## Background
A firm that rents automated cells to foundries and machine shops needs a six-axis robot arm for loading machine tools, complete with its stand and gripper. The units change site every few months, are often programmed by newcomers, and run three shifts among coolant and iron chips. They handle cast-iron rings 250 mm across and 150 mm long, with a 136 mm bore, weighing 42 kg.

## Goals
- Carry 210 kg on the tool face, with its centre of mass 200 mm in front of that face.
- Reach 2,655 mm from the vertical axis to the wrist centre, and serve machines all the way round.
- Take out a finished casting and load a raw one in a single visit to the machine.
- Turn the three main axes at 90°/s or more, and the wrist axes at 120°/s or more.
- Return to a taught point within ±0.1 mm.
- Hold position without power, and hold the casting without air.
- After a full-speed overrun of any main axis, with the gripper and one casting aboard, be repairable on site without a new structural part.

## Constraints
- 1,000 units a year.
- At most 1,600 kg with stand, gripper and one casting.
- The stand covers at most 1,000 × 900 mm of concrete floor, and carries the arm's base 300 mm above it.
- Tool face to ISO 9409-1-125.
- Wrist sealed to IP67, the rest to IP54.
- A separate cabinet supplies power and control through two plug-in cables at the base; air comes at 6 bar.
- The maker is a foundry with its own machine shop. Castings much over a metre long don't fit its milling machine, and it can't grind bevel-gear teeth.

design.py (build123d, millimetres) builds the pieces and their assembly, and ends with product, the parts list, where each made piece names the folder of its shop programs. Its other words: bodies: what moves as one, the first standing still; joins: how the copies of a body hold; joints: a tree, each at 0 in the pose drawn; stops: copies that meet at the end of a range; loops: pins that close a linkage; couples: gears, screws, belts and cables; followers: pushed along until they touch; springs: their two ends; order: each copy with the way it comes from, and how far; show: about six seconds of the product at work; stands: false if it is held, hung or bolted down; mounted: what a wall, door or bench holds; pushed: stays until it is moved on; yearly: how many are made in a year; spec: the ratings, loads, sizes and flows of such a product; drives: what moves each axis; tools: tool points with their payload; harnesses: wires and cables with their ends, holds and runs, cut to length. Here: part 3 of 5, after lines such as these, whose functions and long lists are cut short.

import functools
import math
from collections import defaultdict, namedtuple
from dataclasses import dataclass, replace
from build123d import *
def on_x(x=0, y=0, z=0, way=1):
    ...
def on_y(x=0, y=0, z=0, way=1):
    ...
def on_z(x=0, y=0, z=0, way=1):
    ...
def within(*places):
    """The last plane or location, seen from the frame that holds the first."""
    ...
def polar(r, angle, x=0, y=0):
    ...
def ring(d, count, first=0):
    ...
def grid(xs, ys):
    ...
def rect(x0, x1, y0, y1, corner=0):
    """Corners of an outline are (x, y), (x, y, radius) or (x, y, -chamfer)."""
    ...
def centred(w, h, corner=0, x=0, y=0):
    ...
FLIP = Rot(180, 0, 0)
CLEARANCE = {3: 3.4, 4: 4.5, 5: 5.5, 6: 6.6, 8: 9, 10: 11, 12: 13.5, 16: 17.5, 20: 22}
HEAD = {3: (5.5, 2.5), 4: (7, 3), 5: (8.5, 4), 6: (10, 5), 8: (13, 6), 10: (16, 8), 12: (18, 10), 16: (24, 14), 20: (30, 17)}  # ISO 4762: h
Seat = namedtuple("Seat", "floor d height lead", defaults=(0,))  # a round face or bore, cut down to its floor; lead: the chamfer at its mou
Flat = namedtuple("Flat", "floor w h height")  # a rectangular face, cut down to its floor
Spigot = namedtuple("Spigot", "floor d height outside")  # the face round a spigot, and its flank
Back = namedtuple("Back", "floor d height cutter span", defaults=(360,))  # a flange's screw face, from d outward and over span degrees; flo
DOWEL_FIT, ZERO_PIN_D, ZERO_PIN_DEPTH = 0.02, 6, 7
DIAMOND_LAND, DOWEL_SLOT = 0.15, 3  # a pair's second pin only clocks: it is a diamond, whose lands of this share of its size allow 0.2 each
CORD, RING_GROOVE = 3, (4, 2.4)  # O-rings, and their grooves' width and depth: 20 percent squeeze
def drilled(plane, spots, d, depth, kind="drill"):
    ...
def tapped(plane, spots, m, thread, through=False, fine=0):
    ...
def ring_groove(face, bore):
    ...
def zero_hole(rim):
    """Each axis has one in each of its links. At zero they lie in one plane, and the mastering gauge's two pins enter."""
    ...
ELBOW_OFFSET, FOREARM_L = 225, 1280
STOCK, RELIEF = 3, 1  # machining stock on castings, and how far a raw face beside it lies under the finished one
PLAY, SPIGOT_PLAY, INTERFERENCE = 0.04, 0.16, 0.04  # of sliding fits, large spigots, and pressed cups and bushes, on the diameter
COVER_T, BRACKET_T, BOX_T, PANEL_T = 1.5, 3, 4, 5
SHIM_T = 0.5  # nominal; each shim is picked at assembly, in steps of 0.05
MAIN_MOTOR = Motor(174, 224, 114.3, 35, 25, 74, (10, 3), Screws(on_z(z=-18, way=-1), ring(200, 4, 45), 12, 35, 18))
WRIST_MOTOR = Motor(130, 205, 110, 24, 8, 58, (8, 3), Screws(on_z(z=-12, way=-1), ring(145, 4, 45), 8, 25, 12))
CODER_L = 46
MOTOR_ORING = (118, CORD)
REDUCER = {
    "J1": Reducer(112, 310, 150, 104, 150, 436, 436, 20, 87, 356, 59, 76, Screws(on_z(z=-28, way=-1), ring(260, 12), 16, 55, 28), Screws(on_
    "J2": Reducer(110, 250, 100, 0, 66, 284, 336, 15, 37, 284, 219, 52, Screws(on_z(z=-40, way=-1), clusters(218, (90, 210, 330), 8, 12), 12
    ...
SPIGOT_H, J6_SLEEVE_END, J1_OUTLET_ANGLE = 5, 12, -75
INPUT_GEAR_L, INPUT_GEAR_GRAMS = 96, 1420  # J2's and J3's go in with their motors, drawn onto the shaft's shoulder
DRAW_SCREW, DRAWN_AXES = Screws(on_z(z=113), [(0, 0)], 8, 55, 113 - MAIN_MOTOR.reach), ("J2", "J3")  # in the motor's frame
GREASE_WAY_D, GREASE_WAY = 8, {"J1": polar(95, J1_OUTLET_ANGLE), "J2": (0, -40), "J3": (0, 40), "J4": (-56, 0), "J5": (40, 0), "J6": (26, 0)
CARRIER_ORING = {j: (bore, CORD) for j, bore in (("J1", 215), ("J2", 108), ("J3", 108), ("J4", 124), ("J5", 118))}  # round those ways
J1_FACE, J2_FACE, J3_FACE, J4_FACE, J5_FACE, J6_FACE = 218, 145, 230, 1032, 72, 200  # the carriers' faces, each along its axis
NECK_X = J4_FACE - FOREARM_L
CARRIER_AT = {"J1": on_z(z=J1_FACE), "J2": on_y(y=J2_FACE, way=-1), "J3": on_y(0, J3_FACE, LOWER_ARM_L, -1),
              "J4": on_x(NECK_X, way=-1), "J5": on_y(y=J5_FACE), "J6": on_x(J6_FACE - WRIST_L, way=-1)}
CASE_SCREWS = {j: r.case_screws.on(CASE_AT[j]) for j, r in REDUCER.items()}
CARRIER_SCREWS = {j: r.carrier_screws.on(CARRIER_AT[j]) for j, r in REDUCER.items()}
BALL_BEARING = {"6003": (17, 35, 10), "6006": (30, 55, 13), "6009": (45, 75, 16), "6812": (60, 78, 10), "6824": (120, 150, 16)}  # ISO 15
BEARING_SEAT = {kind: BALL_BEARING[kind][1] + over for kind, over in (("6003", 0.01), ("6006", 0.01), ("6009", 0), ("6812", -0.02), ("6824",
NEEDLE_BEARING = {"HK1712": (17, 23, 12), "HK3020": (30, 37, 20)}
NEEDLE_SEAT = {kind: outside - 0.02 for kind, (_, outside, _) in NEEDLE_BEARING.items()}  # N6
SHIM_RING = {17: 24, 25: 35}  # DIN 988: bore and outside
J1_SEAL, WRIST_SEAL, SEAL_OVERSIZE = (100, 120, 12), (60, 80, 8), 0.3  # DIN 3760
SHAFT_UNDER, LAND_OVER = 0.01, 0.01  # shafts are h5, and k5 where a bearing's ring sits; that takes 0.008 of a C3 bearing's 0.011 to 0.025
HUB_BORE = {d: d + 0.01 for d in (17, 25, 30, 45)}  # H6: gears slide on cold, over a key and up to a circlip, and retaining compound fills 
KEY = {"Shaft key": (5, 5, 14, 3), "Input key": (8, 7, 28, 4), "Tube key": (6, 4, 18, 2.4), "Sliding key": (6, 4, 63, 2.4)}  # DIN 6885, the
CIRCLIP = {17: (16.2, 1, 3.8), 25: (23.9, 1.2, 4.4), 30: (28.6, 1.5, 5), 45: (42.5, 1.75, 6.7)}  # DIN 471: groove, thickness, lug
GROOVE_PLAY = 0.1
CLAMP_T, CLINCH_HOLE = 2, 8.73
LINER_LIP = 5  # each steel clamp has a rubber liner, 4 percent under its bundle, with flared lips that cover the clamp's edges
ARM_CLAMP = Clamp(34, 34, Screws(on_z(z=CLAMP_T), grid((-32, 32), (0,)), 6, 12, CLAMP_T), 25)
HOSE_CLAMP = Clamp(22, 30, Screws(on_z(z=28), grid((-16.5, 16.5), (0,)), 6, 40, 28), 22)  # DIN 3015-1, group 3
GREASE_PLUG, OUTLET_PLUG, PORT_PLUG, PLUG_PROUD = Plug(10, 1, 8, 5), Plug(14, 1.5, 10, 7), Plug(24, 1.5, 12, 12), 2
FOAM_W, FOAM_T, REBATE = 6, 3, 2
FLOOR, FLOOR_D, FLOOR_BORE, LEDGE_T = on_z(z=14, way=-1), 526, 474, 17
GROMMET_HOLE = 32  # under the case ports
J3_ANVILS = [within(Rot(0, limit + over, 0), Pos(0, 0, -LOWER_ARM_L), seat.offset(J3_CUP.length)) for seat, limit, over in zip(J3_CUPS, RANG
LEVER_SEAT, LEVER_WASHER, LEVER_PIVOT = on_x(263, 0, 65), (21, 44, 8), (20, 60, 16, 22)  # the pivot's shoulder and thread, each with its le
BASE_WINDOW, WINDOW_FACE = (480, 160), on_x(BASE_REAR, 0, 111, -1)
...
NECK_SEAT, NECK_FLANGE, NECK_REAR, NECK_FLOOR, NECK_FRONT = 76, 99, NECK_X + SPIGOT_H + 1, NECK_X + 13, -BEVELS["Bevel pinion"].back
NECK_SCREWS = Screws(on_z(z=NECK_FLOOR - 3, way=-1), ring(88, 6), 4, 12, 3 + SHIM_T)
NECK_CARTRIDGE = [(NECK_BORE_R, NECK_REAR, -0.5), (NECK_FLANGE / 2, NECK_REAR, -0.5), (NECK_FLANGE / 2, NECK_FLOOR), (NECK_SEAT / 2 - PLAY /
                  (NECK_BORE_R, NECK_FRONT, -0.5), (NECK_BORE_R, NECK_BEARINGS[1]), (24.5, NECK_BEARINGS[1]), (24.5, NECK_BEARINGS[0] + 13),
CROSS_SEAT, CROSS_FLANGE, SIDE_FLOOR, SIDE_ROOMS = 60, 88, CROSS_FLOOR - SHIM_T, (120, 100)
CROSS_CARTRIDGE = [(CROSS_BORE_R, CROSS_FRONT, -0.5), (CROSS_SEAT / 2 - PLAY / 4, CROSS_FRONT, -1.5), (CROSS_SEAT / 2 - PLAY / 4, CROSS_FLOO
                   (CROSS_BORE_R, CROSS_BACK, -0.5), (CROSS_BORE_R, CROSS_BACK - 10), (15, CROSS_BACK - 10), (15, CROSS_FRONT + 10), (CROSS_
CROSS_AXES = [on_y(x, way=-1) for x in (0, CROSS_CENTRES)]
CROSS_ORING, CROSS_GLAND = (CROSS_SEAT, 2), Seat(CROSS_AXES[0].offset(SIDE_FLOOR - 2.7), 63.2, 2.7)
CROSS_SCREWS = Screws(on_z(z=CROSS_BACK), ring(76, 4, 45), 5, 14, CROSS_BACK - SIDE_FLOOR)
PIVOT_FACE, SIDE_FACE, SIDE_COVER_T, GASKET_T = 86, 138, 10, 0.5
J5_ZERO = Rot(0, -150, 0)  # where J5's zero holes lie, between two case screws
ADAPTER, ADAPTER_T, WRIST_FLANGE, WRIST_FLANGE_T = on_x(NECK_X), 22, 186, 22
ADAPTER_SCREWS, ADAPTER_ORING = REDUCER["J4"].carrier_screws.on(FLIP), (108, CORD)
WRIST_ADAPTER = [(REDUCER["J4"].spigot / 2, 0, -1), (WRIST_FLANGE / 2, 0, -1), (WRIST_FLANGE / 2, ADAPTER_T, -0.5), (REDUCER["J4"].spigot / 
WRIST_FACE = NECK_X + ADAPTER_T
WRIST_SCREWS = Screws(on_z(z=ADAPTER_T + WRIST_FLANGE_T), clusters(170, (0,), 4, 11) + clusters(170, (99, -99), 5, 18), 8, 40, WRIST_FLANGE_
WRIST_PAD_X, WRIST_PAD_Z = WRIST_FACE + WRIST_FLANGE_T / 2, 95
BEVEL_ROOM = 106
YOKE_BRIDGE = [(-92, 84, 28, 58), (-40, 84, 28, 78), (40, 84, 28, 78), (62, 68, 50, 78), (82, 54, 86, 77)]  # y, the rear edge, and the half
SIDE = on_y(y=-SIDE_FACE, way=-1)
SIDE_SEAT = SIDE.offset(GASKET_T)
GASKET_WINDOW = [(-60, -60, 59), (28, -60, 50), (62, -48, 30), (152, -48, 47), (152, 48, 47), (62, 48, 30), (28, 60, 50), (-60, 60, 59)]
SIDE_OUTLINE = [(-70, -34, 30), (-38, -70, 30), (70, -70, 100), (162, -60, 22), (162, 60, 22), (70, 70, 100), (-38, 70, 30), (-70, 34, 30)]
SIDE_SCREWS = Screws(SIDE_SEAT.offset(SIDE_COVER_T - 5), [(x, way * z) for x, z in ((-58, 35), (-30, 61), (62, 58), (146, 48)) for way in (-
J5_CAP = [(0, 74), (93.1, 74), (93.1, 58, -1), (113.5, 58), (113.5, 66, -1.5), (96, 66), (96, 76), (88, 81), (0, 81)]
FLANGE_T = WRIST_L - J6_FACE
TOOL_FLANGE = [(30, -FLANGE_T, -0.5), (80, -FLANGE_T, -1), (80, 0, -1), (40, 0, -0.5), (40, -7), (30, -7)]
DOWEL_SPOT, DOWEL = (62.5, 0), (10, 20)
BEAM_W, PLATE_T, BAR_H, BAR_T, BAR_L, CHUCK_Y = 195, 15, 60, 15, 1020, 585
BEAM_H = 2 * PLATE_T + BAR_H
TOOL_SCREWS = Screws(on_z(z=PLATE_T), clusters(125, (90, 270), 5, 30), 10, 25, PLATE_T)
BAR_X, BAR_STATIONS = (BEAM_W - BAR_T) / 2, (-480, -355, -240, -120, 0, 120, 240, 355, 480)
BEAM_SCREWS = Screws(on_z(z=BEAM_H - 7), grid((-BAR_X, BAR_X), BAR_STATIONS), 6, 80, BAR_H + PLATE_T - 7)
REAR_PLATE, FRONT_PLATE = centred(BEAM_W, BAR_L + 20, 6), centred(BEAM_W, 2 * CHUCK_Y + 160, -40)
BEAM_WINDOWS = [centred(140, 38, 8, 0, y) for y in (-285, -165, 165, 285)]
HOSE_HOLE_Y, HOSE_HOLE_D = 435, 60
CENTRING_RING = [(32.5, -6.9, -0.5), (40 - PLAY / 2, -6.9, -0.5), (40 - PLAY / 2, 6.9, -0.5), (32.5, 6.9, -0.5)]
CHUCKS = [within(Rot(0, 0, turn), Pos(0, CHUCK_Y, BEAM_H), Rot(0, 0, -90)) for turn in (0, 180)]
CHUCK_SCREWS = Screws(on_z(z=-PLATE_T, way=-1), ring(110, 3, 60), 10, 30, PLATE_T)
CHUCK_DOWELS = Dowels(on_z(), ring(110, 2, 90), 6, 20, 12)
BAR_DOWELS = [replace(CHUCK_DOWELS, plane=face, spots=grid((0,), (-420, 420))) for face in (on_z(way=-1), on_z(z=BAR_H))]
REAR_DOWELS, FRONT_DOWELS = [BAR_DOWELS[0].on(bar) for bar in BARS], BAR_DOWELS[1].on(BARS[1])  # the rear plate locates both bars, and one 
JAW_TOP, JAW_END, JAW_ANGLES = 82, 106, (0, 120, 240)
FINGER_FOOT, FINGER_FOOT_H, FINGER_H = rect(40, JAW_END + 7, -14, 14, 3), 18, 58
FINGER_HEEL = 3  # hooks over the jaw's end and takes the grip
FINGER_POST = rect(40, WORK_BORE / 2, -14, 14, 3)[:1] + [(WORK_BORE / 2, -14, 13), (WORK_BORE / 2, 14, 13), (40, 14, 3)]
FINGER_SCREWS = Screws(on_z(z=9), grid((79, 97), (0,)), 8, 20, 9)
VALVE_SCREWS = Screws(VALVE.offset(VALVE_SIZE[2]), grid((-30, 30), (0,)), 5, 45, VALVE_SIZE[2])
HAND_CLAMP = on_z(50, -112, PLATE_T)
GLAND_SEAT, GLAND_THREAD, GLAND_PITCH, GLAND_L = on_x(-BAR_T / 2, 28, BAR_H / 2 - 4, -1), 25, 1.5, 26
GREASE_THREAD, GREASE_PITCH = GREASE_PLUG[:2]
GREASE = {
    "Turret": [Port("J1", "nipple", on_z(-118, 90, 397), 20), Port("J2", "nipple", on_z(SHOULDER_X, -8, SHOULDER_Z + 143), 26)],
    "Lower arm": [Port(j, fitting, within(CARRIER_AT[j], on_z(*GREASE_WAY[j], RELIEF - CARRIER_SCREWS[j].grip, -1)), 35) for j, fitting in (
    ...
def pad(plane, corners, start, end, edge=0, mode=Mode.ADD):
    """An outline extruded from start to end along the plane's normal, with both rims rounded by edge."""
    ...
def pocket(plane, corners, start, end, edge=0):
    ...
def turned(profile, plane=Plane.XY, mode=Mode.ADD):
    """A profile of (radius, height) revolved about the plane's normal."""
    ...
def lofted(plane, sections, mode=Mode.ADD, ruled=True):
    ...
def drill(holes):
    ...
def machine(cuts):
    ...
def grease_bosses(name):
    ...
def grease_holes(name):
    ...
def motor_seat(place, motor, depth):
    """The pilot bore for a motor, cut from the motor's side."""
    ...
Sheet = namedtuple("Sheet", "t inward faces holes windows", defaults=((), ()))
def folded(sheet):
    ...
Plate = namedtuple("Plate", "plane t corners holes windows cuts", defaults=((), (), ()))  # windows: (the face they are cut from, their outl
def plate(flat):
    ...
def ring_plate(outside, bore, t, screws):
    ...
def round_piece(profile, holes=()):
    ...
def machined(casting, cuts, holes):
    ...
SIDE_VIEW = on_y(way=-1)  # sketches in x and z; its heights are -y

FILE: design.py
# ---------------------------------------------------------------- elbow and forearm
ELBOW_CUTS = [Seat(on_y(y=J3_DRUM_FACE), 312, STOCK + 1), Seat(on_y(y=128), REDUCER["J3"].back, J3_DRUM_FACE - 128, 1),
              Seat(within(J3_MOTOR, FLIP), 217, STOCK + 1), motor_seat(J3_MOTOR, MAIN_MOTOR, 8),
              Seat(FOREARM_AXIS.offset(GEARCASE_FRONT), FOREARM_FLANGE + 4, STOCK + 1), Seat(FOREARM_AXIS.offset(GEARCASE_FRONT - 7), FOREARM_SPIGOT, 7, 1),
              Seat(FOREARM_AXIS.offset(TAIL_X + 12), 36, STOCK + 2), Seat(FOREARM_AXIS.offset(TAIL_X), NEEDLE_BEARING["HK1712"][1] - INTERFERENCE, 12, 0.5), Seat(FOREARM_AXIS.offset(TAIL_X - 2.5), 20, 2.5),
              *[cut for m in WRIST_MOTORS.values() for cut in (Flat(within(m, FLIP), 138, 138, STOCK + 1), motor_seat(m, WRIST_MOTOR, 7))]]
ELBOW_HOLES = [*CASE_SCREWS["J3"].tapped(), *MAIN_MOTOR.screws.on(J3_MOTOR).tapped(), *FOREARM_SCREWS.tapped(), *[h for m in WRIST_MOTORS.values() for h in WRIST_MOTOR.screws.on(m).tapped()],
               *BOX_SCREWS.tapped(), *ARM_CLAMP.screws.on(ELBOW_CLAMP).tapped(), *[h for s in ELBOW_COVER_SCREWS for h in s.tapped()], *grease_holes("Elbow housing"),
               *FOREARM_DOWELS.tight(), *zero_hole(on_x(-153, 179, 0, -1)),
               *drilled(on_y(y=J3_BOSS_END, way=-1), [s for s in ring(285, 16, 11.25) if s[0] < -60], 6, 12)]
ELBOW_FIXTURE_HOLES = [*tapped(on_y(y=188), [(204, -130), (208, -84)], 10, 36, True), *tapped(on_x(148), grid((-147, 147), (306,)), 10, 20, True), *drilled(on_x(190), [(-74, 81)], 9, 80, "through")]  # they hold the casting on the machine

def elbow_casting():
    with BuildPart() as elbow:
        turned([(0, 96), (112, 96, 8), (138, 116, 10), (138, 168, 4), (153, 168, 4), (153, J3_DRUM_FACE + STOCK), (0, J3_DRUM_FACE + STOCK)], on_y())  # J3 drum
        for place in CASE_SCREWS["J3"].places():
            turned([(0, J3_BOSS_END), (13, J3_BOSS_END, 4), (14, 175), (0, 175)], on_y(place.position.X, 0, place.position.Z))
        pad(on_y(), centred(176, 176, 12), J3_MOTOR_FACE + 1, 110)  # J3 motor's boss
        pad(on_y(), centred(174, 174, 36), J3_MOTOR_FACE - STOCK, 40)
        pad(on_x(), rect(-161, 161, 292, 320, 12), 128, 148, 2)  # lifting ears
        turned([(0, 110), (FOREARM_FLANGE / 2, 110), (FOREARM_FLANGE / 2, GEARCASE_FRONT + STOCK), (0, GEARCASE_FRONT + STOCK)], FOREARM_AXIS)  # gear case
        pad(on_x(), rect(-136, 136, 89, GEARCASE_TOP, 16), GEARCASE_REAR - STOCK, 124, 2)  # wrist motors' plate
        pad(SIDE_VIEW, [(70, -82, 10), (188, 95, 20), (188, 170, 10), (70, 170, 10)], -72, -44, 5)  # webs from the drum to the gear case
        pad(SIDE_VIEW, [(-50, 110, 10), (95, 218, 10), (188, 218, 10), (188, 90, 20), (110, -50, 10)], -161, -113, 4)
        pad(on_x(), [(120, 170), (176, 170), (176, 196, 20), (128, 284), (120, 284)], 96, 186)  # the outer one runs out along the gear case
        pad(SIDE_VIEW, [(98, -32), (184, 97, 20), (184, 150), (160, 150), (160, 104, 20), (80, -16)], -120, -60)  # a front wall makes a box of the two
        pad(SIDE_VIEW, [(120, 50), (213, 35, 6), (238, 85, 6), (238, 175, 6), (75, 195, 6), (72, 115)], -188, -152, 3)  # J3 stop and harness horn
        for anvil in J3_ANVILS:
            pad(anvil, centred(44, 44, 6), 0, 24, 3)
        pocket(SIDE_VIEW, [(102, 174, 10), (164, 174, 14), (164, 64, 10), (102, 126, 10)], -200, -126, 6)  # it cores out their junction
        pad(on_z(), rect(110, 190, -112, -60, 10), BOX_Z[1], 150)  # socket box's pad
        turned([(0, 80), (18, 80), (13, 142 - COVER_T), (0, 142 - COVER_T)], on_x(0, 75, 0, -1))  # cover's boss
        grease_bosses("Elbow housing")
        turned([(0, 20), (54, 20), (54, 64), (74, 64, 8), (74, 114, 6), (105, 114, 4), (122, 131), (122, 200), (0, 200)], on_y(), Mode.SUBTRACT)
        turned([(0, 115), (110, 115, 6), (110, 205), (0, 205)], FOREARM_AXIS, Mode.SUBTRACT)
        for motor, (d, depth) in zip(WRIST_MOTORS.values(), ((64, 99), (72, 70), (82, 58))):  # the pinions' rooms
            pocket(motor, d, -10, depth)
        pocket(WRIST_MOTORS["J6"], 50, 0, 70)
    return elbow.part


def make_elbow_housing():
    return machined(elbow_casting(), ELBOW_CUTS, ELBOW_HOLES + ELBOW_FIXTURE_HOLES)


def elbow_cover_sheet():
    side = lambda x, z: (x, -250 + z / 7, z)  # the side leans in toward the top
    top, left = GEARCASE_TOP + COVER_T, 142
    a, b, c, d, e, f, g, h, *notch, i = [side(*p) for p in ((122, 294), (-122, 294), (-122, 112), (-142, 91), (-142, -112), (-70, -168), (100, -168), (100, 72), (94, 72), (94, 77), (122, 77))]
    across = lambda p, q, y: [p, q, (q[0], y, q[2]), (p[0], y, p[2])]
    crest = [(a[0], -145, top), (b[0], -145, top)]
    return Sheet(COVER_T, (0, 1, 0), [
        [a, b, c, d, e, f, g, h, *notch, i],
        [b, c, (c[0], 90, c[2]), (c[0], left, 170), (b[0], left, top), crest[1]],
        [d, e, (e[0], -20, e[2]), (e[0], 90, -60), (d[0], 90, d[2])], across(e, f, -20), across(g, h, BOX_Y - 3), [i, a, crest[0], (i[0], -148, i[2])],
        [a, b, crest[1], crest[0]], across(*crest, left),
    ], [h for s in ELBOW_COVER_SCREWS for h in s.clear()] + drilled(on_x(a[0]), grid((-168,), (155, 205, 255)), TIE_HOLE_D, COVER_T, "through"),
        [(Plane(side(x, -42), z_dir=(0, -7, 1)), TIE_HOLE_D) for x in (-72, 38)])


def make_elbow_cover():
    return folded(elbow_cover_sheet())


def socket_box_sheet():
    (rear, front), (low, top) = BOX_X, BOX_Z
    a, b, c, d, e = [(x, BOX_Y, z) for x, z in ((rear, top), (front, top), (front, -40), (225, low), (rear, low))]
    across = lambda p, q, y: [p, q, (q[0], y, q[2]), (p[0], y, p[2])]
    return Sheet(BOX_T, (0, 1, 0), [[a, b, c, d, e], [a, b, (front, -120, top), (195, -75, top), (rear, -75, top)], across(b, c, -120), across(c, d, -120), across(d, e, -120)],
                 [*BOX_SCREWS.clear(), *drilled(AIR_OUTLET, [(0, 0)], UNION_THREAD + 0.5, BOX_T), *[h for s in (TOOL_SOCKET, BLIND_SOCKET) for h in SOCKET_10B.screws.on(s).tapped(BOX_T)]],
                 [(s, centred(*SOCKET_10B.window, 3)) for s in (TOOL_SOCKET, BLIND_SOCKET)])


def make_socket_box():
    return folded(socket_box_sheet())


FOREARM_REAR, J4_SEAL_AT = within(FOREARM_AXIS, FLIP), FOREARM_AXIS.offset(FOREARM_WEB[1] - WRIST_SEAL[2])
FOREARM_SPIGOT_CUT = Spigot(FOREARM_REAR.offset(-GEARCASE_FRONT), FOREARM_SPIGOT - SPIGOT_PLAY, 9, FOREARM_FLANGE + 6)
FOREARM_CUTS = [Seat(FOREARM_REAR.offset(4 - GEARCASE_FRONT), 240, STOCK + 1), Seat(FOREARM_REAR.offset(-WHEEL_X["J4"][1]), 212, 8),
                Seat(FOREARM_REAR.offset(-WHEEL_X["J4"][1] - 16), BEARING_SEAT["6009"], 16, 1), ring_groove(FOREARM_SPIGOT_CUT.floor, FOREARM_ORING[0]),
                Seat(FOREARM_AXIS.offset(FOREARM_END), 230, STOCK + 1), Seat(FOREARM_AXIS.offset(FOREARM_END - 20), REDUCER["J4"].back, 20, 1), Seat(J4_SEAL_AT, *WRIST_SEAL[1:], 1),
                Back(FOREARM_REAR.offset(-GEARCASE_FRONT - FOREARM_FLANGE_T), 235, 8, 100)]
FOREARM_HOLES = [*FOREARM_SCREWS.clear(FOREARM_FLANGE_T, FOREARM_WASHER[2]), *FOREARM_DOWELS.loose(FOREARM_FLANGE_T), *CASE_SCREWS["J4"].tapped(), *RETAINER_SCREWS.tapped(), *grease_holes("Forearm"),
                 *zero_hole(on_z(FOREARM_END - 12, 0, ELBOW_OFFSET + 111)),
                 *[h for c in RAIL_CLAMPS for h in replace(HOSE_CLAMP.screws, grip=HOSE_CLAMP.screws.grip + BRACKET_T).on(c).tapped()]]


def forearm_body():
    rear, back, front = GEARCASE_FRONT - STOCK, GEARCASE_FRONT + FOREARM_FLANGE_T + STOCK, FOREARM_END + STOCK
    with BuildPart() as body:
        turned([(0, rear - 4), (116, rear - 4), (117, rear), (FOREARM_FLANGE / 2, rear), (FOREARM_FLANGE / 2, back, 2), (116, back, 5), (108, 250, 60), (79, 305, 120), (75, 800), (75, 907, 30),
                (111, 947, 14), (111, front), (0, front)], FOREARM_AXIS)
        for x in RAIL_PADS:
            lofted(on_z(x), [(285, centred(50, 72, 16)), (RAIL_Z, centred(34, 56, 10))])
        grease_bosses("Forearm")
    return body.part


def forearm_room():
    """The hollow, with its ends run out as core prints."""
    rear, front = FOREARM_WEB
    with BuildPart() as room:
        turned([(0, 120), (102, 120), (102, 197, 4), (34, 197), (34, 221), (100, 221, 6), (96, 248, 40), (69, 302, 110), (65, 800),
                (65, rear, 8), (35, rear), (35, front), (61, front, 8), (87, 941), (87, 1055), (0, 1055)], FOREARM_AXIS)
    return room.part


def forearm_casting():
    with BuildPart() as casting:
        add(forearm_body())
        add(forearm_room(), mode=Mode.SUBTRACT)
    return casting.part


def make_forearm():
    return machined(forearm_casting(), [FOREARM_SPIGOT_CUT, *FOREARM_CUTS], FOREARM_HOLES)


HOSE_RAIL = Plate(on_z(z=RAIL_Z), BRACKET_T, RAIL, [h for c in RAIL_CLAMPS for h in HOSE_CLAMP.screws.on(c).clear(BRACKET_T, HOSE_CLAMP.screws.grip)])
BEARING_RETAINER = ring_plate(RETAINER_D, RETAINER_BORE, BRACKET_T, RETAINER_SCREWS)


def make_bearing_retainer():
    return plate(BEARING_RETAINER)


def make_hose_rail():
    return plate(HOSE_RAIL)


# ---------------------------------------------------------------- wrist
WRIST_NOSE = on_x(NECK_FLOOR + SHIM_T, way=-1)
WRIST_CUTS = [Seat(WRIST_NOSE, 116, STOCK + 1), Spigot(on_x(WRIST_FACE, way=-1), REDUCER["J4"].spigot - SPIGOT_PLAY, 12, 210), Seat(WRIST_NOSE.offset(SHIM_T - 64), NECK_SEAT, 64 - SHIM_T, 1),
              Seat(CARRIER_AT["J5"], 196, STOCK + 1), Seat(CARRIER_AT["J5"].offset(-8), REDUCER["J5"].spigot, 8, 1), Seat(CARRIER_AT["J5"].offset(-54), BEVEL_ROOM, 46),
              Back(within(ADAPTER, WRIST_SCREWS.plane, FLIP), 150, 12, 125), Back(within(CARRIER_SCREWS["J5"].plane, FLIP), 136, 6, 80, 244),
              Seat(SIDE_VIEW.offset(PIVOT_FACE), 110, STOCK + 1), Seat(SIDE_VIEW.offset(PIVOT_FACE - 8), WRIST_SEAL[1], 8, 1), Seat(SIDE_VIEW.offset(PIVOT_FACE - 19), BEARING_SEAT["6812"], 11)]
WRIST_BUFFER, WRIST_BUFFER_SIZE = on_z(-152, 0, 53), (44, 34, 3)
WRIST_HOLES = [*WRIST_SCREWS.on(ADAPTER).clear(), *CARRIER_SCREWS["J5"].clear(), *[h for way in (1, -1) for h in tapped(on_z(WRIST_PAD_X, 0, way * WRIST_PAD_Z, way), grid((0,), (-25, 25)), 8, 12)],
               *NECK_SCREWS.on(on_x()).tapped(), *grease_holes("Wrist housing"), *zero_hole(on_z(WRIST_PAD_X, 0, WRIST_PAD_Z)), *zero_hole(within(J5_ZERO, on_x(92, J5_FACE - 10)))]
ADAPTER_GROOVE = ring_groove(on_z(z=ADAPTER_T), ADAPTER_ORING[0])
ADAPTER_HOLES = [*ADAPTER_SCREWS.sunk(ADAPTER_T - ADAPTER_SCREWS.grip), *ADAPTER_SCREWS.clear(), *WRIST_SCREWS.tapped(ADAPTER_T),
                 *grease_holes("Wrist adapter"), *drilled(GREASE["Wrist adapter"][0].face, [(0, 0)], 6, WRIST_FLANGE / 2 + GREASE_WAY["J4"][0]), *drilled(on_z(way=-1), [GREASE_WAY["J4"]], GREASE_WAY_D, 14.5)]


def make_wrist_adapter():
    return machined(round_piece(WRIST_ADAPTER), [ADAPTER_GROOVE], ADAPTER_HOLES)


def wrist_casting():
    with BuildPart() as housing:
        nose, face, back = WRIST_NOSE.origin.X - STOCK, WRIST_FACE - STOCK, WRIST_FACE + WRIST_FLANGE_T + STOCK
        turned([(0, nose), (53, nose), (53, face), (WRIST_FLANGE / 2, face), (WRIST_FLANGE / 2, back, 5), (0, back)], on_x())  # flange and spigot
        pad(on_z(WRIST_PAD_X), centred(WRIST_FLANGE_T + 5, 76, 4), -WRIST_PAD_Z, WRIST_PAD_Z, 2)  # pads for the user's equipment
        lofted(on_x(), [(NECK_X + 41, centred(125, 121, 58)), (-160, centred(120, 108, 44)), (-100, centred(108, 91, 32)), (-20, centred(104, 90, 28))], ruled=False)  # neck
        pad(WRIST_BUFFER, centred(50, 40, 6), -12, 0)
        pocket(WRIST_BUFFER, centred(52, 90), 0, 10)
        turned([(0, -PIVOT_FACE - STOCK), (49, -PIVOT_FACE - STOCK), (50, -56, 6), (62, -48, 8), (62, J5_FACE - 20 - STOCK, 3), (92, J5_FACE - 20 - STOCK, 5), (92, J5_FACE + STOCK), (0, J5_FACE + STOCK)], on_y())  # head
        grease_bosses("Wrist housing")
        turned([(0, -280), (35, -280), (35, -171), (37.5, -171), (37.5, -60), (39.5, -52), (39.5, -20), (0, -20)], on_x(), Mode.SUBTRACT)
        turned([(0, -100), (36, -100), (36, -42), (BEVEL_ROOM / 2, -38, 8), (BEVEL_ROOM / 2, 6), (BEVEL_ROOM / 2 - STOCK, 12), (BEVEL_ROOM / 2 - STOCK, 90), (0, 90)], on_y(), Mode.SUBTRACT)
    return housing.part


def make_wrist_housing():
    return machined(wrist_casting(), WRIST_CUTS, WRIST_HOLES)


WRIST_BUFFER_PLATE = Plate(on_z(), WRIST_BUFFER_SIZE[2], centred(*WRIST_BUFFER_SIZE[:2], 4))


def make_wrist_buffer():
    return plate(WRIST_BUFFER_PLATE)


J5_RING_FACE, J6_DRUM_FACE = J5_FACE + REDUCER["J5"].flange_from, J6_FACE - REDUCER["J6"].flange_to
YOKE_CUTS = [Seat(on_y(y=J5_RING_FACE), 236, STOCK + 1), Seat(on_y(y=J5_FACE + 1), REDUCER["J5"].front, 45, 1),
             Seat(on_x(J6_DRUM_FACE), 188, 14), Seat(on_x(J6_DRUM_FACE - 9), REDUCER["J6"].back, 9, 1),
             Flat(within(SIDE, Pos(46, 0)), 250, 160, STOCK + 1),
             *[cut for axis, room, depth in zip(CROSS_AXES, SIDE_ROOMS, (18, 89))
               for cut in (Seat(axis.offset(SIDE_FLOOR), room, SIDE_FACE - SIDE_FLOOR), Seat(axis.offset(SIDE_FLOOR - depth), CROSS_SEAT, depth, 1))], CROSS_GLAND]
YOKE_HOLES = [*CASE_SCREWS["J5"].tapped(), *CASE_SCREWS["J6"].tapped(), *SIDE_SCREWS.tapped(), *[h for axis in CROSS_AXES for h in CROSS_SCREWS.on(axis).tapped()],
              *grease_holes("Wrist yoke"), *zero_hole(within(J5_ZERO, on_x(113.5, 98))), *zero_hole(on_z(J6_DRUM_FACE - 8, 0, 92))]


def yoke_casting():
    with BuildPart() as yoke:
        turned([(0, J5_FACE + 5), (113.5, J5_FACE + 5, 8), (113.5, J5_RING_FACE + STOCK), (0, J5_RING_FACE + STOCK)], on_y())  # ring round the J5 reducer
        turned([(0, 104), (38, 104), (78, 126, 10), (92, 132, 4), (92, J6_DRUM_FACE + STOCK), (0, J6_DRUM_FACE + STOCK)], on_x())  # J6 drum
        pad(SIDE_VIEW, [(26, -109), (147, -80, 8), (147, 80, 8), (26, 109)], -114, -J5_FACE - 5, 4)  # cheek, as wide as the ring
        turned([(117, 115), (172, 86), (172, 115)], on_y(), Mode.SUBTRACT)
        with BuildPart() as bridge:  # it widens toward the cheek, where the neck doesn't reach
            lofted(SIDE_VIEW, [(-y, [(x, -rear), (126, -front, 6), (146, -front, 6), (146, front, 6), (126, front, 6), (x, rear)]) for y, x, rear, front in YOKE_BRIDGE])
            turned([(0, -100), (66, -100), (66, 37), (96, 37, 14), (96, 100), (0, 100)], on_y(), Mode.SUBTRACT)
        turned([(0, -38), (36.5, -38, 12), (36.5, 95), (0, 95)], CROSS_AXES[1])
        pad(SIDE_VIEW, SIDE_OUTLINE, PIVOT_FACE + 2, SIDE_FACE + STOCK, 2.5)  # side gear case
        pocket(on_y(), 180, J5_FACE - 2, 130)
        grease_bosses("Wrist yoke")
        for axis, room in zip(CROSS_AXES, SIDE_ROOMS):
            pocket(axis, room - 2 * STOCK, SIDE_FLOOR + STOCK, 150)
        pocket(CROSS_AXES[0], CROSS_SEAT - 2 * STOCK, 80, 120)
        turned([(0, -30), (CROSS_SEAT / 2 - STOCK, -30, 8), (CROSS_SEAT / 2 - STOCK, 120), (0, 120)], CROSS_AXES[1], Mode.SUBTRACT)
        turned([(0, CROSS_CENTRES), (29, CROSS_CENTRES), (31, 118), (60, 136), (67, 144), (67, 160), (0, 160)], on_x(), Mode.SUBTRACT)
    return yoke.part


def make_wrist_yoke():
    return machined(yoke_casting(), YOKE_CUTS, YOKE_HOLES)


SIDE_GASKET = Plate(on_z(), GASKET_T, SIDE_OUTLINE, replace(SIDE_SCREWS, plane=on_z(z=GASKET_T)).clear(), [(on_z(z=GASKET_T), GASKET_WINDOW)])
SIDE_COVER = Plate(SIDE_SEAT, SIDE_COVER_T, SIDE_OUTLINE, SIDE_SCREWS.sunk(5) + SIDE_SCREWS.clear() + grease_holes("Side cover")
                   + tapped(SIDE_SEAT.offset(SIDE_COVER_T), grid((-12, 128), (0,)), 5, 5))  # blind, for the user's cable clips
J5_CAP_HOLES = REDUCER["J5"].case_screws.clear(8) + grease_holes("J5 cap")
FLANGE_SCREWS = REDUCER["J6"].carrier_screws.on(on_z(z=-FLANGE_T, way=-1))
TOOL_FLANGE_HOLES = FLANGE_SCREWS.sunk(9) + FLANGE_SCREWS.clear() + TOOL_SCREWS.tapped(FLANGE_T) + drilled(on_z(), [DOWEL_SPOT], DOWEL[0] - DOWEL_FIT, FLANGE_T, "ream") + zero_hole(on_y(0, 80, -FLANGE_T / 2))
NECK_HOLES = NECK_SCREWS.sunk(4) + NECK_SCREWS.clear(3)
NECK_SHIM, CROSS_SHIM = ring_plate(NECK_FLANGE, NECK_SEAT + 0.5, SHIM_T, NECK_SCREWS), ring_plate(CROSS_FLANGE, CROSS_SEAT + 0.5, SHIM_T, CROSS_SCREWS)  # they set the bevels' mounting distances


def make_side_cover():
    return plate(SIDE_COVER)


def make_side_gasket():
    return plate(SIDE_GASKET)


def make_j5_cap():
    return round_piece(J5_CAP, J5_CAP_HOLES)


def make_neck_cartridge():
    return round_piece(NECK_CARTRIDGE, NECK_HOLES)


def make_neck_shim():
    return plate(NECK_SHIM)


def make_cross_shim():
    return plate(CROSS_SHIM)


def make_cross_cartridge():
    return round_piece(CROSS_CARTRIDGE, CROSS_SCREWS.clear())


def make_tool_flange():
    return round_piece(TOOL_FLANGE, TOOL_FLANGE_HOLES)


# ---------------------------------------------------------------- gripper
def beam_windows(top, middle):
    return [(on_z(z=top), w) for w in BEAM_WINDOWS + [middle]] + [(on_z(0, y, top), HOSE_HOLE_D) for y in (-HOSE_HOLE_Y, HOSE_HOLE_Y)]


GRIPPER_REAR = Plate(on_z(), PLATE_T, REAR_PLATE,
                     [*TOOL_SCREWS.clear(), *BEAM_SCREWS.tapped(PLATE_T), *VALVE_SCREWS.tapped(PLATE_T), *drilled(on_z(way=-1), [DOWEL_SPOT], DOWEL[0] + DOWEL_FIT, PLATE_T, "ream"),
                      *HOSE_CLAMP.screws.on(HAND_CLAMP).tapped(PLATE_T), *[pins.loose(PLATE_T)[0] for pins in REAR_DOWELS]],
                     beam_windows(PLATE_T, 65) + [pins.slot(PLATE_T) for pins in REAR_DOWELS], [Seat(on_z(z=7, way=-1), 80, 7, 0.5)])
GRIPPER_FRONT = Plate(on_z(z=BEAM_H - PLATE_T), PLATE_T, FRONT_PLATE,
                      [*BEAM_SCREWS.sunk(7), *BEAM_SCREWS.clear(PLATE_T - 7), *[h for c in CHUCKS for h in CHUCK_SCREWS.on(c).clear() + CHUCK_DOWELS.on(c).tight(PLATE_T)],
                       FRONT_DOWELS.loose(PLATE_T)[0], *drilled(on_z(z=BEAM_H), grid((-38, 38), (-355, -92, 92, 355)), 11, PLATE_T, "through")], [*beam_windows(BEAM_H, 146), FRONT_DOWELS.slot(PLATE_T)])
BAR_HOLES = [*drilled(on_z(z=BAR_H), grid((0,), BAR_STATIONS), CLEARANCE[BEAM_SCREWS.m], BAR_H, "through"), *[h for pins in BAR_DOWELS for h in pins.tight()],
             *tapped(GLAND_SEAT, [(0, 0)], GLAND_THREAD, BAR_T, True, GLAND_PITCH)]
FINGER_HOLES = FINGER_SCREWS.sunk(FINGER_FOOT_H - FINGER_SCREWS.grip) + FINGER_SCREWS.clear()


def make_gripper_rear_plate():
    return plate(GRIPPER_REAR)


def make_gripper_front_plate():
    return plate(GRIPPER_FRONT)


def make_gripper_bar():
    return plate(Plate(on_z(), BAR_H, centred(BAR_T, BAR_L), BAR_HOLES))


def make_centring_ring():
    return round_piece(CENTRING_RING)


def make_finger():
    with BuildPart() as finger:
        pad(on_z(), FINGER_FOOT, -FINGER_HEEL, FINGER_FOOT_H)
        pocket(on_z(), rect(0, JAW_END, -20, 20), -FINGER_HEEL, 0)
        pad(on_z(), FINGER_POST, FINGER_FOOT_H, FINGER_H)
        drill(FINGER_HOLES)
    return finger.part


# ---------------------------------------------------------------- gears and shafts
PRESSURE = math.radians(20)


def half_tooth(module, teeth, r):
    """Half the angle, in radians, that an involute tooth spans at radius r."""
    involute = lambda a: math.tan(a) - a
    base = module * teeth / 2 * math.cos(PRESSURE)
    return (math.pi / 2 - THINNING) / teeth + involute(PRESSURE) - involute(math.acos(min(1, base / r)))


def broach(key):
    pocket(on_z(), rect(0, key[1], -key[0] / 2, key[0] / 2), -1, 100)


def spur_gear(name, holes=()):
    gear = SPURS[name]
    pitch = gear.module * gear.teeth / 2
    root, tip = pitch - 1.25 * gear.module, pitch + 1.1 * gear.module
    radii = [root + (tip - root) * k / 4 for k in range(5)]
    with BuildPart() as piece:
        turned(gear.blank)
        with BuildSketch(mode=Mode.PRIVATE) as gap:
            with BuildLine():
                flanks = [Spline([polar(r, 180 / gear.teeth + way * (180 / gear.teeth - math.degrees(half_tooth(gear.module, gear.teeth, r)))) for r in radii]) for way in (-1, 1)]
                Line(flanks[0] @ 0, flanks[1] @ 0)
                Line(flanks[0] @ 1, flanks[1] @ 1)
            make_face()
        with BuildSketch(on_z(z=gear.start)):
            with PolarLocations(0, gear.teeth):
                add(gap.sketch)
        extrude(amount=gear.end - gear.start, dir=(0, 0, 1), mode=Mode.SUBTRACT)
        if gear.keyway:
            broach(gear.keyway)
        drill(holes)
    return piece.part


def cone_point(gear, height, share=1):
    """Radius and z of the point at that height above the pitch cone, on the back cone or that share of the way to it."""
    cone = math.atan2(gear.teeth, gear.mate)
    return share * (BEVEL_MODULE * gear.teeth / 2 + height * math.cos(cone)), share * (BEVEL_MODULE * gear.mate / 2 - height * math.sin(cone))


def toe(gear):
    return 1 - gear.face / math.hypot(*cone_point(gear, 0))


BEVEL_TIP, BEVEL_ROOT = 0.8 * BEVEL_MODULE, -1.15 * BEVEL_MODULE  # stub teeth


def bevel_flank(gear, height):
    """A point of the flank on the back cone, for a gap that lies about +x."""
    teeth = gear.teeth / math.cos(math.atan2(gear.teeth, gear.mate))
    r, z = cone_point(gear, height)
    return (*polar(r, math.degrees(math.pi - half_tooth(BEVEL_MODULE, teeth, BEVEL_MODULE * teeth / 2 + height) * teeth) / gear.teeth), z)


def bevel_blank(gear):
    under, bore = BEVEL_ROOT - 0.3, HUB_BORE[gear.bore] / 2
    inner = cone_point(gear, under, toe(gear))
    front = [(bore, gear.front), (gear.recess / 2, gear.front), (gear.recess / 2, inner[1]), inner] if gear.recess else [(bore, gear.front), (inner[0] - gear.front + inner[1], gear.front)]
    heel = cone_point(gear, under)
    return [*front, cone_point(gear, BEVEL_TIP, toe(gear)), cone_point(gear, BEVEL_TIP), heel, (heel[0] - 3, gear.web), (gear.hub / 2, gear.web),
            (gear.hub / 2, gear.back - 1), (gear.nose / 2, gear.back - 1), (gear.nose / 2, gear.back), (bore, gear.back, -0.5)]


def bevel_gear(name):
    gear = BEVELS[name]
    flank = [Vector(bevel_flank(gear, BEVEL_ROOT + (BEVEL_TIP + 0.8 - BEVEL_ROOT) * k / 6)) for k in range(7)]
    across = Vector(cone_point(gear, 0)[0], 0, cone_point(gear, 0)[1])
    sections = []
    for share in (toe(gear) - 0.1, 1.1):
        sides = [Edge.make_spline([Vector(p.X, way * p.Y, p.Z) * (share * across.dot(across) / p.dot(across)) for p in flank]) for way in (1, -1)]
        sections.append(Wire([*sides, *[Edge.make_line(sides[0] @ t, sides[1] @ t) for t in (0, 1)]]))
    with BuildPart() as piece:
        turned(bevel_blank(gear))
        with PolarLocations(0, gear.teeth, start_angle=180 / gear.teeth):
            add(Solid.make_loft(sections, ruled=True), mode=Mode.SUBTRACT)
        broach(keyway(gear.bore))
    return piece.part


def key_outline(width, length):
    return centred(width, length, width / 2 - 0.01)


def groove_span(d, at, way):
    return sorted((at, at + way * (CIRCLIP[d][1] + GROOVE_PLAY)))


def needle_seats(shaft):
    """Diameter and ends of the needle cups' seats, which are open to the ends of the tube."""
    rear = [(NEEDLE_SEAT[kind], shaft.start, at + NEEDLE_BEARING[kind][2]) for kind, at in shaft.needles if at < shaft.end / 2]
    return rear + [(NEEDLE_SEAT[kind], at, shaft.end) for kind, at in shaft.needles if at > shaft.end / 2][:1]


def shaft_steps(shaft):
    """Diameter and ends of each stretch of the outside."""
    sizes = {**{land: shaft.d + LAND_OVER for land in shaft.lands}, shaft.raw: shaft.stock}
    ends = sorted({shaft.start, shaft.end, *sum(sizes, ())})
    return [(sizes.get(span, shaft.d - SHAFT_UNDER), *span) for span in zip(ends, ends[1:])]

def drive_shaft(name, holes=()):
    shaft = SHAFTS[name]
    outside = [(d / 2, z, -0.3 * (z in (shaft.start, shaft.end))) for d, *ends in shaft_steps(shaft) for z in ends]
    with BuildPart() as piece:
        turned([(shaft.bore / 2, shaft.start), *outside, (shaft.bore / 2, shaft.end)])
        for kind, at in shaft.keys:
            width, _, length, depth = KEY[kind]
            pocket(on_x(shaft.d / 2, 0, at), key_outline(width, length), -depth, 1)
        for at, way in shaft.clips:
            turned(rect(CIRCLIP[shaft.d][0] / 2, shaft.d / 2 + 1, *groove_span(shaft.d, at, way)), mode=Mode.SUBTRACT)
        for d, start, end in needle_seats(shaft):
            pocket(on_z(), d, start, end)
        drill(holes)
    return piece.part


STEADY_HOLES = [h for face in STEADY_SCREWS for h in tapped(face, [(0, 0)], 4, 5, True)]
CENTRE_GEAR_HOLES = CENTRE_SCREWS.sunk(9) + CENTRE_SCREWS.clear()


def make_centre_gear():
    return spur_gear("Centre gear", CENTRE_GEAR_HOLES)


def make_j1_pinion():
    return spur_gear("J1 pinion")


def make_j4_pinion():
    return spur_gear("J4 pinion")


def make_j5_pinion():
    return spur_gear("J5 pinion")


def make_j6_pinion():
    return spur_gear("J6 pinion")


def make_j4_wheel():
    return spur_gear("J4 wheel")


def make_j5_wheel():
    return spur_gear("J5 wheel")


def make_j6_wheel():
    return spur_gear("J6 wheel")


def make_side_wheel():
    return spur_gear("Side wheel", PULLER_HOLES["Side wheel"])


def make_side_pinion():
    return spur_gear("Side pinion", PULLER_HOLES["Side pinion"])


def make_mitre_gear():
    return bevel_gear("Mitre gear")


def make_bevel_pinion():
    return bevel_gear("Bevel pinion")


def make_bevel_wheel():
    return bevel_gear("Bevel wheel")


def make_j4_tube():
    return drive_shaft("J4 tube")


def make_j5_tube():
    return drive_shaft("J5 tube", STEADY_HOLES)


def make_j6_shaft():
    return drive_shaft("J6 shaft")


def make_cross_shaft():
    return drive_shaft("Cross shaft")


def make_j5_input_shaft():
    return drive_shaft("J5 input shaft")


def make_j6_input_shaft():
    return drive_shaft("J6 input shaft")


# ---------------------------------------------------------------- bought parts
@functools.cache
def make_screw(m, length):
    head, key = HEAD[m]
    with BuildPart() as screw:
        turned([(0, -length), (m / 2, -length, -0.1 * min(m, 6)), (m / 2, 0), (head / 2, 0), (head / 2, m, -0.09 * m), (0, m)])
        pocket(on_z(z=m), ring(key / math.cos(math.pi / 6), 6), -0.55 * m, 0)
    return screw.part


@functools.cache
def make_ring(bore, outside, width):
    return round_piece(rect(bore / 2, outside / 2, 0, width, -0.3))


def make_shim_ring(d):
    return round_piece(rect(d / 2 + PLAY, SHIM_RING[d] / 2, 0, SHIM_T))


def make_bush(bore, outside, width):
    return make_ring(bore, outside + INTERFERENCE, width)


def make_eye_bush():
    bore, outside, width = EYE_BUSH
    with BuildPart() as bush:
        add(make_bush(bore + BUSH_OVER, outside, width))
        pocket(on_z(z=width / 2), bore + 2, -2.5, 2.5)  # grease groove
    return bush.part


@functools.cache
def make_o_ring(bore, cord):
    with BuildPart() as o_ring:
        Torus((bore + cord) / 2, cord / 2)
    return o_ring.part


@functools.cache
def make_bearing_ring(kind, inner):
    bore, outside, width = BALL_BEARING[kind]
    pitch, ball = (bore + outside) / 4, 0.14 * (outside - bore)
    with BuildPart() as race:
        turned(rect(bore / 2, pitch - 0.7 * ball, 0, width, -0.3) if inner else rect(pitch + 0.7 * ball, outside / 2, 0, width, -0.3))
        with Locations((0, 0, width / 2)):
            Torus(pitch, ball + (0 if inner else 0.02), mode=Mode.ADD if inner else Mode.SUBTRACT)  # the row of balls
    return race.part


def make_lip_seal(bore, outside, width):
    r, out = bore / 2, (outside + SEAL_OVERSIZE) / 2
    return round_piece([(r + 2, 0), (out, 0, -0.5), (out, width, -0.5), (out - 2.5, width), (out - 2.5, 2.5), (r + 3.5, 2.5), (r + 3.5, width - 1), (r + 1.5, width - 1), (r, width - 3)])


@functools.cache
def make_key(kind):
    width, height, length, _ = KEY[kind]
    return plate(Plate(on_x(), height, key_outline(width, length)))


@functools.cache
def make_circlip(d):
    groove, thick, lug = CIRCLIP[d]
    with BuildPart() as clip:
        pad(on_z(0.12 * lug), groove + lug, 0, thick)
        pad(on_z(), rect(-groove / 2 - 0.85 * lug, -groove / 4, -1.2 * lug, 1.2 * lug, 1.5), 0, thick)
        pocket(on_z(), groove, 0, thick)
        pocket(on_z(), rect(-d, 0, -0.3 * lug, 0.3 * lug), 0, thick)
        drill(drilled(on_z(z=thick), grid((-groove / 2 - 0.38 * lug,), (-0.75 * lug, 0.75 * lug)), 0.4 * lug, thick))
    return clip.part


def motor_sockets(motor):
    """The mouths of the power socket and of the coder's socket."""
    return on_x(motor.square / 2 + 8, 0, CODER_L + 34 - motor.length), on_x(motor.square / 2 - 4, 0, 16 - motor.length)


def make_motor_stator(motor):
    square, flange, back = motor.square, motor.screws.grip, CODER_L - motor.length
    with BuildPart() as stator:
        pad(on_z(), centred(square, square, -square / 16), -flange, 0)
        pad(on_z(), centred(square - 2, square - 2, -0.3 * square), back, -flange)
        turned([(0, 0), (motor.pilot / 2 - PLAY / 2, 0), (motor.pilot / 2 - PLAY / 2, 4, -0.5), (0, 4)])
        machine([ring_groove(on_z(), MOTOR_ORING[0])])
        pocket(on_z(), square / 2 + 0.1, back + 45.9, -flange - 5.9)  # the rotor's room
        pocket(on_z(), 0.7 * square, back, back + 36)  # the brake's room
        pocket(on_z(), motor.shaft + 6.1, back, 4)
        pad(motor_sockets(motor)[0], centred(26, 26, 5), -10, 0)
        drill(motor.screws.clear())
    return stator.part


def make_motor_rotor(motor):
    r, back, front = motor.shaft / 2, CODER_L - motor.length, -motor.screws.grip - 6
    with BuildPart() as rotor:
        turned([(0, back - 8), (r + 3, back - 8), (r + 3, back + 46), (motor.square / 4, back + 46), (motor.square / 4, front), (r + 3, front), (r + 3, motor.shoulder),
                (r - PLAY / 4, motor.shoulder), (r - PLAY / 4, motor.reach, -1), (4, motor.reach), (4, motor.reach - 22), (0, motor.reach - 22)])
        pad(on_x(r, 0, (motor.shoulder + motor.reach) / 2), key_outline(motor.key[0] - PLAY, motor.reach - motor.shoulder - 5), -3, motor.key[1])
    return rotor.part


def make_motor_brake(motor):
    return make_ring(motor.shaft + 7, 0.7 * motor.square, 36)


def make_motor_coder(motor):
    square, back = motor.square, CODER_L - motor.length
    with BuildPart() as coder:
        pad(on_z(), centred(square - 2, square - 2, -0.3 * square), back - 16, back, 2)
        pad(on_z(), centred(84, 84, -22), -motor.length, back - 10, 3)
        pad(motor_sockets(motor)[1], centred(36, 26, 4), 38 - square / 2, 0)
        pocket(on_z(), 60, back - 12, back)
        drill([*drilled(on_z(z=back - 16, way=-1), ring(square - 16, 4, 22), 8, 3, "flat"), *drilled(on_z(z=-motor.length, way=-1), ring(84, 4, 45), 9, 22, "flat")])  # sunk screws
    return coder.part


def o_ring_seats(joint):
    """The diameter of the reducer's pilots, and where their O-rings lie."""
    unit = REDUCER[joint]
    return unit.back, [unit.flange_from - 6, unit.flange_to + 6] if joint == "J5" else [unit.flange_to + 4]


def case_o_ring(joint):
    return REDUCER[joint].back - 5, CORD


def make_reducer_case(joint):
    unit = REDUCER[joint]
    h, r = unit.height, unit.carrier / 2 + 0.05
    middle = unit.gear / 2 - 4
    (pilot, seals), (width, depth) = o_ring_seats(joint), RING_GROOVE
    nose, back = (unit.front - SPIGOT_PLAY * (joint == "J5")) / 2, (unit.back - SPIGOT_PLAY) / 2
    front = [(nose, 3, -1)] + ([(nose, unit.flange_from), (unit.flange / 2, unit.flange_from, -1)] if unit.flange > unit.front else [])
    with BuildPart() as case:
        turned([(r, 3), *front, (unit.flange / 2, unit.flange_to, -1), (back, unit.flange_to), (back, h, -1), (middle, h), (middle, h - 3), (r, h - 3),
                (r, 0.7 * h), (r - 6, 0.7 * h), (r - 6, 0.5 * h), (r, 0.5 * h)])
        for z in seals:
            turned(rect(pilot / 2 - depth, pilot / 2 + 1, z - width / 2, z + width / 2), mode=Mode.SUBTRACT)
        drill(unit.case_screws.clear() + (unit.case_screws.sunk(45) if unit.flange == unit.front else []))
        drill(drilled(on_z(z=h), ring(2 * math.hypot(*GREASE_WAY[joint]), 6), GREASE_WAY_D, 3))
    return case.part


def make_reducer_carrier(joint):
    unit = REDUCER[joint]
    h, r = unit.height, unit.carrier / 2
    with BuildPart() as carrier:
        turned([(unit.bore / 2, -SPIGOT_H), (unit.spigot / 2 - PLAY / 2, -SPIGOT_H, -0.5), (unit.spigot / 2 - PLAY / 2, 0), (r, 0, -0.5), (r, 0.5 * h - 0.05), (r - 6, 0.5 * h - 0.05),
                (r - 6, 0.7 * h + 0.05), (r, 0.7 * h + 0.05), (r, h - 4), (unit.bore / 2, h - 4)])
        if joint not in DRAWN_AXES:
            pocket(on_z(), unit.gear + 0.1, h - 24.05, h - 9.95)
        pocket(on_z(), unit.gear - (9 if joint in DRAWN_AXES else 9.9), {"J2": h - 28, "J3": -SPIGOT_H, "J5": -SPIGOT_H, "J6": J6_SLEEVE_END - 1}.get(joint, h - 20), h)
        drill(drilled(on_z(z=h), [GREASE_WAY[joint]], GREASE_WAY_D, h - 5 if joint == "J6" else h + SPIGOT_H))
        if joint in CARRIER_ORING:
            machine([ring_groove(on_z(way=-1), CARRIER_ORING[joint][0])])
        else:  # shut toward the tool, but for its grease outlet
            pocket(on_z(), 62, 4, 8)
            drill(grease_holes("J6 reducer carrier"))
        drill(unit.carrier_screws.tapped())
    return carrier.part


INPUT_BEVEL = {"J5": ("Bevel wheel", on_z(z=-J5_FACE)), "J6": ("Mitre gear", on_z(z=J6_FACE - CROSS_CENTRES, way=-1))}


def make_drawn_input(joint):
    """An input gear on its motor's shaft, in the motor's frame; its teeth are at the tip."""
    start, end, floor = MAIN_MOTOR.shoulder, MAIN_MOTOR.shoulder + INPUT_GEAR_L, MAIN_MOTOR.reach + 3
    r, bore, (width, reach) = REDUCER[joint].gear / 2 - 5, MAIN_MOTOR.shaft / 2, SPURS["J1 pinion"].keyway
    with BuildPart() as gear:
        turned([(0, floor), (bore, floor), (bore, start, -0.5), (r, start, -1.5), (r, end, -1.5), (0, end)])
        pocket(on_z(), rect(0, reach, -width / 2, width / 2), start, floor)
        drill(DRAW_SCREW.clear() + DRAW_SCREW.sunk(DRAW_SCREW.m))
    return gear.part


def make_reducer_input(joint):
    unit = REDUCER[joint]
    h = unit.height
    with BuildPart() as gear:
        pad(on_z(), unit.gear, h - 24, h - 10)
        pad(on_z(), unit.gear - 10, h - 10, h - 4)
        if joint == "J1":  # a flange for the centre gear
            top = J1_GEAR_Z - J1_FACE
            turned([(0, h - 4), (70, h - 4), (70, h + 1), (90, h + 1), (90, top), (CENTRE_PILOT / 2 - PLAY / 2, top), (CENTRE_PILOT / 2 - PLAY / 2, top + 4, -0.5), (0, top + 4)])
            drill(CENTRE_SCREWS.on(Pos(0, 0, top)).tapped(14))
        elif joint in INPUT_BEVEL:  # a keyed sleeve that runs in the unit's own two bearings
            bevel, apex = BEVELS[INPUT_BEVEL[joint][0]], INPUT_BEVEL[joint][1]
            end = apex.to_local_coords(Vector(0, 0, h - 4 if joint == "J5" else J6_SLEEVE_END)).Z
            width, reach = keyway(bevel.bore)
            pad(apex, unit.gear - 10, bevel.back + SHIM_T, end)
            pocket(apex, HUB_BORE[bevel.bore], bevel.back, end)
            pocket(apex, rect(0, reach, -width / 2, width / 2), bevel.back, end)
        else:  # a keyed sleeve, in which the J4 tube slides
            d, (width, reach), start = SHAFTS["J4 tube"].d + PLAY / 2, keyway(45), h - 22
            r, end = unit.gear / 2 - 5, h + 70
            turned([(0, h - 4), (r, h - 4), (r, end, -1.5), (0, end)])
            machine([Seat(on_z(z=start), d, end - start, 1.5)])
            pocket(on_z(), rect(0, reach, -width / 2, width / 2), start, end)
        if unit.bore:
            pocket(on_z(), unit.bore, 0, 2 * h)
    return gear.part


HOOD_H, GLAND_H = 50, 26


@functools.cache
def make_socket(hood, large=False):
    """A heavy-duty bulkhead connector, shut by its cap or by a hood with its gland."""
    size = SOCKET_16B if large else SOCKET_10B
    with BuildPart() as socket:
        pad(on_z(), centred(SOCKET_W, size.length, 4), 0, 4)
        pad(on_z(), centred(SOCKET_W - 2, size.length - 21, 5), 4, SOCKET_H)
        pad(on_z(), centred(size.window[0] - 1, size.window[1] - 1, 3), -SOCKET_BACK, 0)  # insert
        pad(on_z(), centred(SOCKET_W, size.length - 19, 6), SOCKET_H, SOCKET_H + (HOOD_H if hood else 12), 4)
        for way in (1, -1):  # locking levers
            pad(on_x(way * (SOCKET_W / 2 - 2), way=way), [(-24, way * 10, 4), (24, way * 10, 4), (8, way * 38, 4), (-8, way * 38, 4)], 0, 6)
        if hood:
            face = on_z(z=SOCKET_H + HOOD_H)
            pad(face, ring(36, 6), 0, 16)
            turned([(0, 16), (15, 16), (15, GLAND_H, 5), (0, GLAND_H)], face)
        drill(size.screws.clear())
    return socket.part


def make_flush_socket():
    """A panel connector that lies behind its oval flange, shut by a flat push-on cap."""
    width, length, height = FLUSH_CAP
    with BuildPart() as socket:
        pad(on_z(), centred(FLUSH_W, FLUSH_SOCKET.length, FLUSH_W / 2 - 1), 0, 4)
        pad(on_z(), centred(width, length, width / 2 - 3), 4, 4 + height)
        fillet(socket.edges().group_by(Axis.Z)[-1], 5)
        pad(on_z(), centred(FLUSH_SOCKET.window[0] - 1, FLUSH_SOCKET.window[1] - 1, 3), -SOCKET_BACK, 0)  # insert
        drill(FLUSH_SOCKET.screws.clear())
    return socket.part


def make_battery_box():
    with BuildPart() as box:
        pad(on_z(), centred(102, 92, 5), 0, 4)
        pad(on_z(), centred(82, 78, 6), 1, 14, 3)  # lid
        pad(on_z(), 14, 14, 19, 1)  # its thumb screw
        pad(on_z(), centred(BATTERY_WINDOW[0] - 1, BATTERY_WINDOW[1] - 1, 4), -BATTERY_DEPTH, 0)
        drill(BATTERY_SCREWS.clear())
    return box.part


def make_air_union():
    with BuildPart() as union:
        pad(on_z(), UNION_THREAD, -UNION_IN, UNION_OUT, 1)
        pad(on_z(), ring(22, 6), 0, 6)
    return union.part


def make_grease_nipple():
    with BuildPart() as nipple:
        turned([(0, -6), (GREASE_THREAD / 2, -6, -0.6), (GREASE_THREAD / 2, 4), (2.4, 6), (3.25, 9, 1), (2, 11), (0, 11)])
        pad(on_z(), ring(14, 6), 0, 4)
    return nipple.part


def make_plug(size):
    with BuildPart() as plug:
        turned([(0, PLUG_PROUD - size.length), (size.m / 2, PLUG_PROUD - size.length, -0.6), (size.m / 2, PLUG_PROUD, -0.5), (0, PLUG_PROUD)])
        pocket(on_z(z=PLUG_PROUD), ring(size.key / math.cos(math.pi / 6), 6), -size.length / 2, 0)
    return plug.part


def make_blind_grommet():
    r = GROMMET_HOLE / 2
    return round_piece([(0, BRACKET_T), (r - 3, BRACKET_T), (r - 3, -4), (r - 1, -4), (r + 1, -1), (r + 1, 0), (r, 0), (r, BRACKET_T), (r + 4, BRACKET_T), (r + 4, BRACKET_T + 2, 1), (0, BRACKET_T + 2)])


def make_floor_gasket():
    return round_piece(rect(FLOOR_BORE / 2 + 1, FLOOR_BORE / 2 + 1 + FOAM_W, 0, FOAM_T))


def make_panel_gasket():
    w, h = [size + 2 for size in BASE_WINDOW]
    return plate(Plate(on_z(), FOAM_T, centred(w + 2 * FOAM_W, h + 2 * FOAM_W, 16 + FOAM_W), (), [(on_z(z=FOAM_T), centred(w, h, 16))]))


def make_earth_bar():
    w, length, h = EARTH_BAR_SIZE
    with BuildPart() as bar:
        pad(on_z(), centred(w, length), 0, h)
        for _, y in EARTH_WAYS:
            pad(on_x(w / 2, y, h / 2), 6, 0, 4, 0.5)  # each way's clamp screw
        drill(drilled(on_z(z=h), EARTH_WAYS, 5.2, h - 1) + EARTH_SCREWS.clear())
    return bar.part


def make_standoff():
    with BuildPart() as standoff:
        pad(on_z(), ring(6.3, 6), -STANDOFF_H, 0)
        pad(on_z(), 3, -STANDOFF_H - PANEL_T, -STANDOFF_H)
        pocket(on_z(), 3, -7, 0)
    return standoff.part


def make_nut(d, corners, height):
    with BuildPart() as nut:
        pad(on_z(), ring(corners, 6), 0, height)
        pocket(on_z(), d, 0, height)
    return nut.part


def make_clinch_nut():
    return round_piece([(3, -0.9), (CLINCH_HOLE / 2, -0.9), (CLINCH_HOLE / 2, 0), (5.5, 0), (5.5, 4), (3, 4)])


def make_set_screw(m, length):
    with BuildPart() as screw:
        turned([(0, -length), (m / 2, -length, -0.1 * m), (m / 2, 0), (0, 0)])
        pocket(on_z(), ring(0.58 * m, 6), -m / 2, 0)
    return screw.part


def make_dowel(d, length):
    return round_piece([(0, 0), (d / 2, 0, -0.6), (d / 2, length, -0.6), (0, length)])


def make_diamond_pin(pins):
    """Its head bears on two lands only, across the line of the pair, which runs along x."""
    r, head, land = pins.d / 2, (pins.d - PLAY) / 2, DIAMOND_LAND * pins.d / 2
    with BuildPart() as pin:
        turned([(0, 0), (r, 0, -0.6), (r, pins.pressed), (head, pins.pressed), (head, pins.length - r / 2), (0.8 * r, pins.length), (0, pins.length)])
        for way in (1, -1):
            pocket(on_z(), [(way * x, y) for x, y in ((land, -r), (r, -r), (r, r), (land, r), (0.7 * r, 0))], pins.pressed, pins.length)
    return pin.part


def make_lever_pivot():
    d, length, m, thread_length = LEVER_PIVOT
    with BuildPart() as screw:
        turned([(0, -thread_length), (m / 2, -thread_length, -1), (m / 2, 0), (d / 2 - PLAY / 2, 0), (d / 2 - PLAY / 2, length), (15, length), (15, length + 14, -1), (0, length + 14)])
        pocket(on_z(z=length + 14), ring(11.5, 6), -8, 0)
    return screw.part


def make_clamp_liner(clamp):
    half, r, edge, end = clamp.opening / 2, clamp.bore / 2, clamp.width / 2, clamp.width / 2 + LINER_LIP
    with BuildPart() as liner:
        pad(SIDE_VIEW, rect(-half, half, 0, clamp.opening, 3), -edge, edge)
        for start in (-end, edge):
            pad(SIDE_VIEW, rect(-half - CLAMP_T, half + CLAMP_T, 0, clamp.opening + CLAMP_T, 4), start, start + LINER_LIP)
        turned([(0, -end), (r + 3, -end), (r, 2 - edge, 15), (r, edge - 2, 15), (r + 3, end), (0, end)], on_y(z=half), Mode.SUBTRACT)
    return liner.part
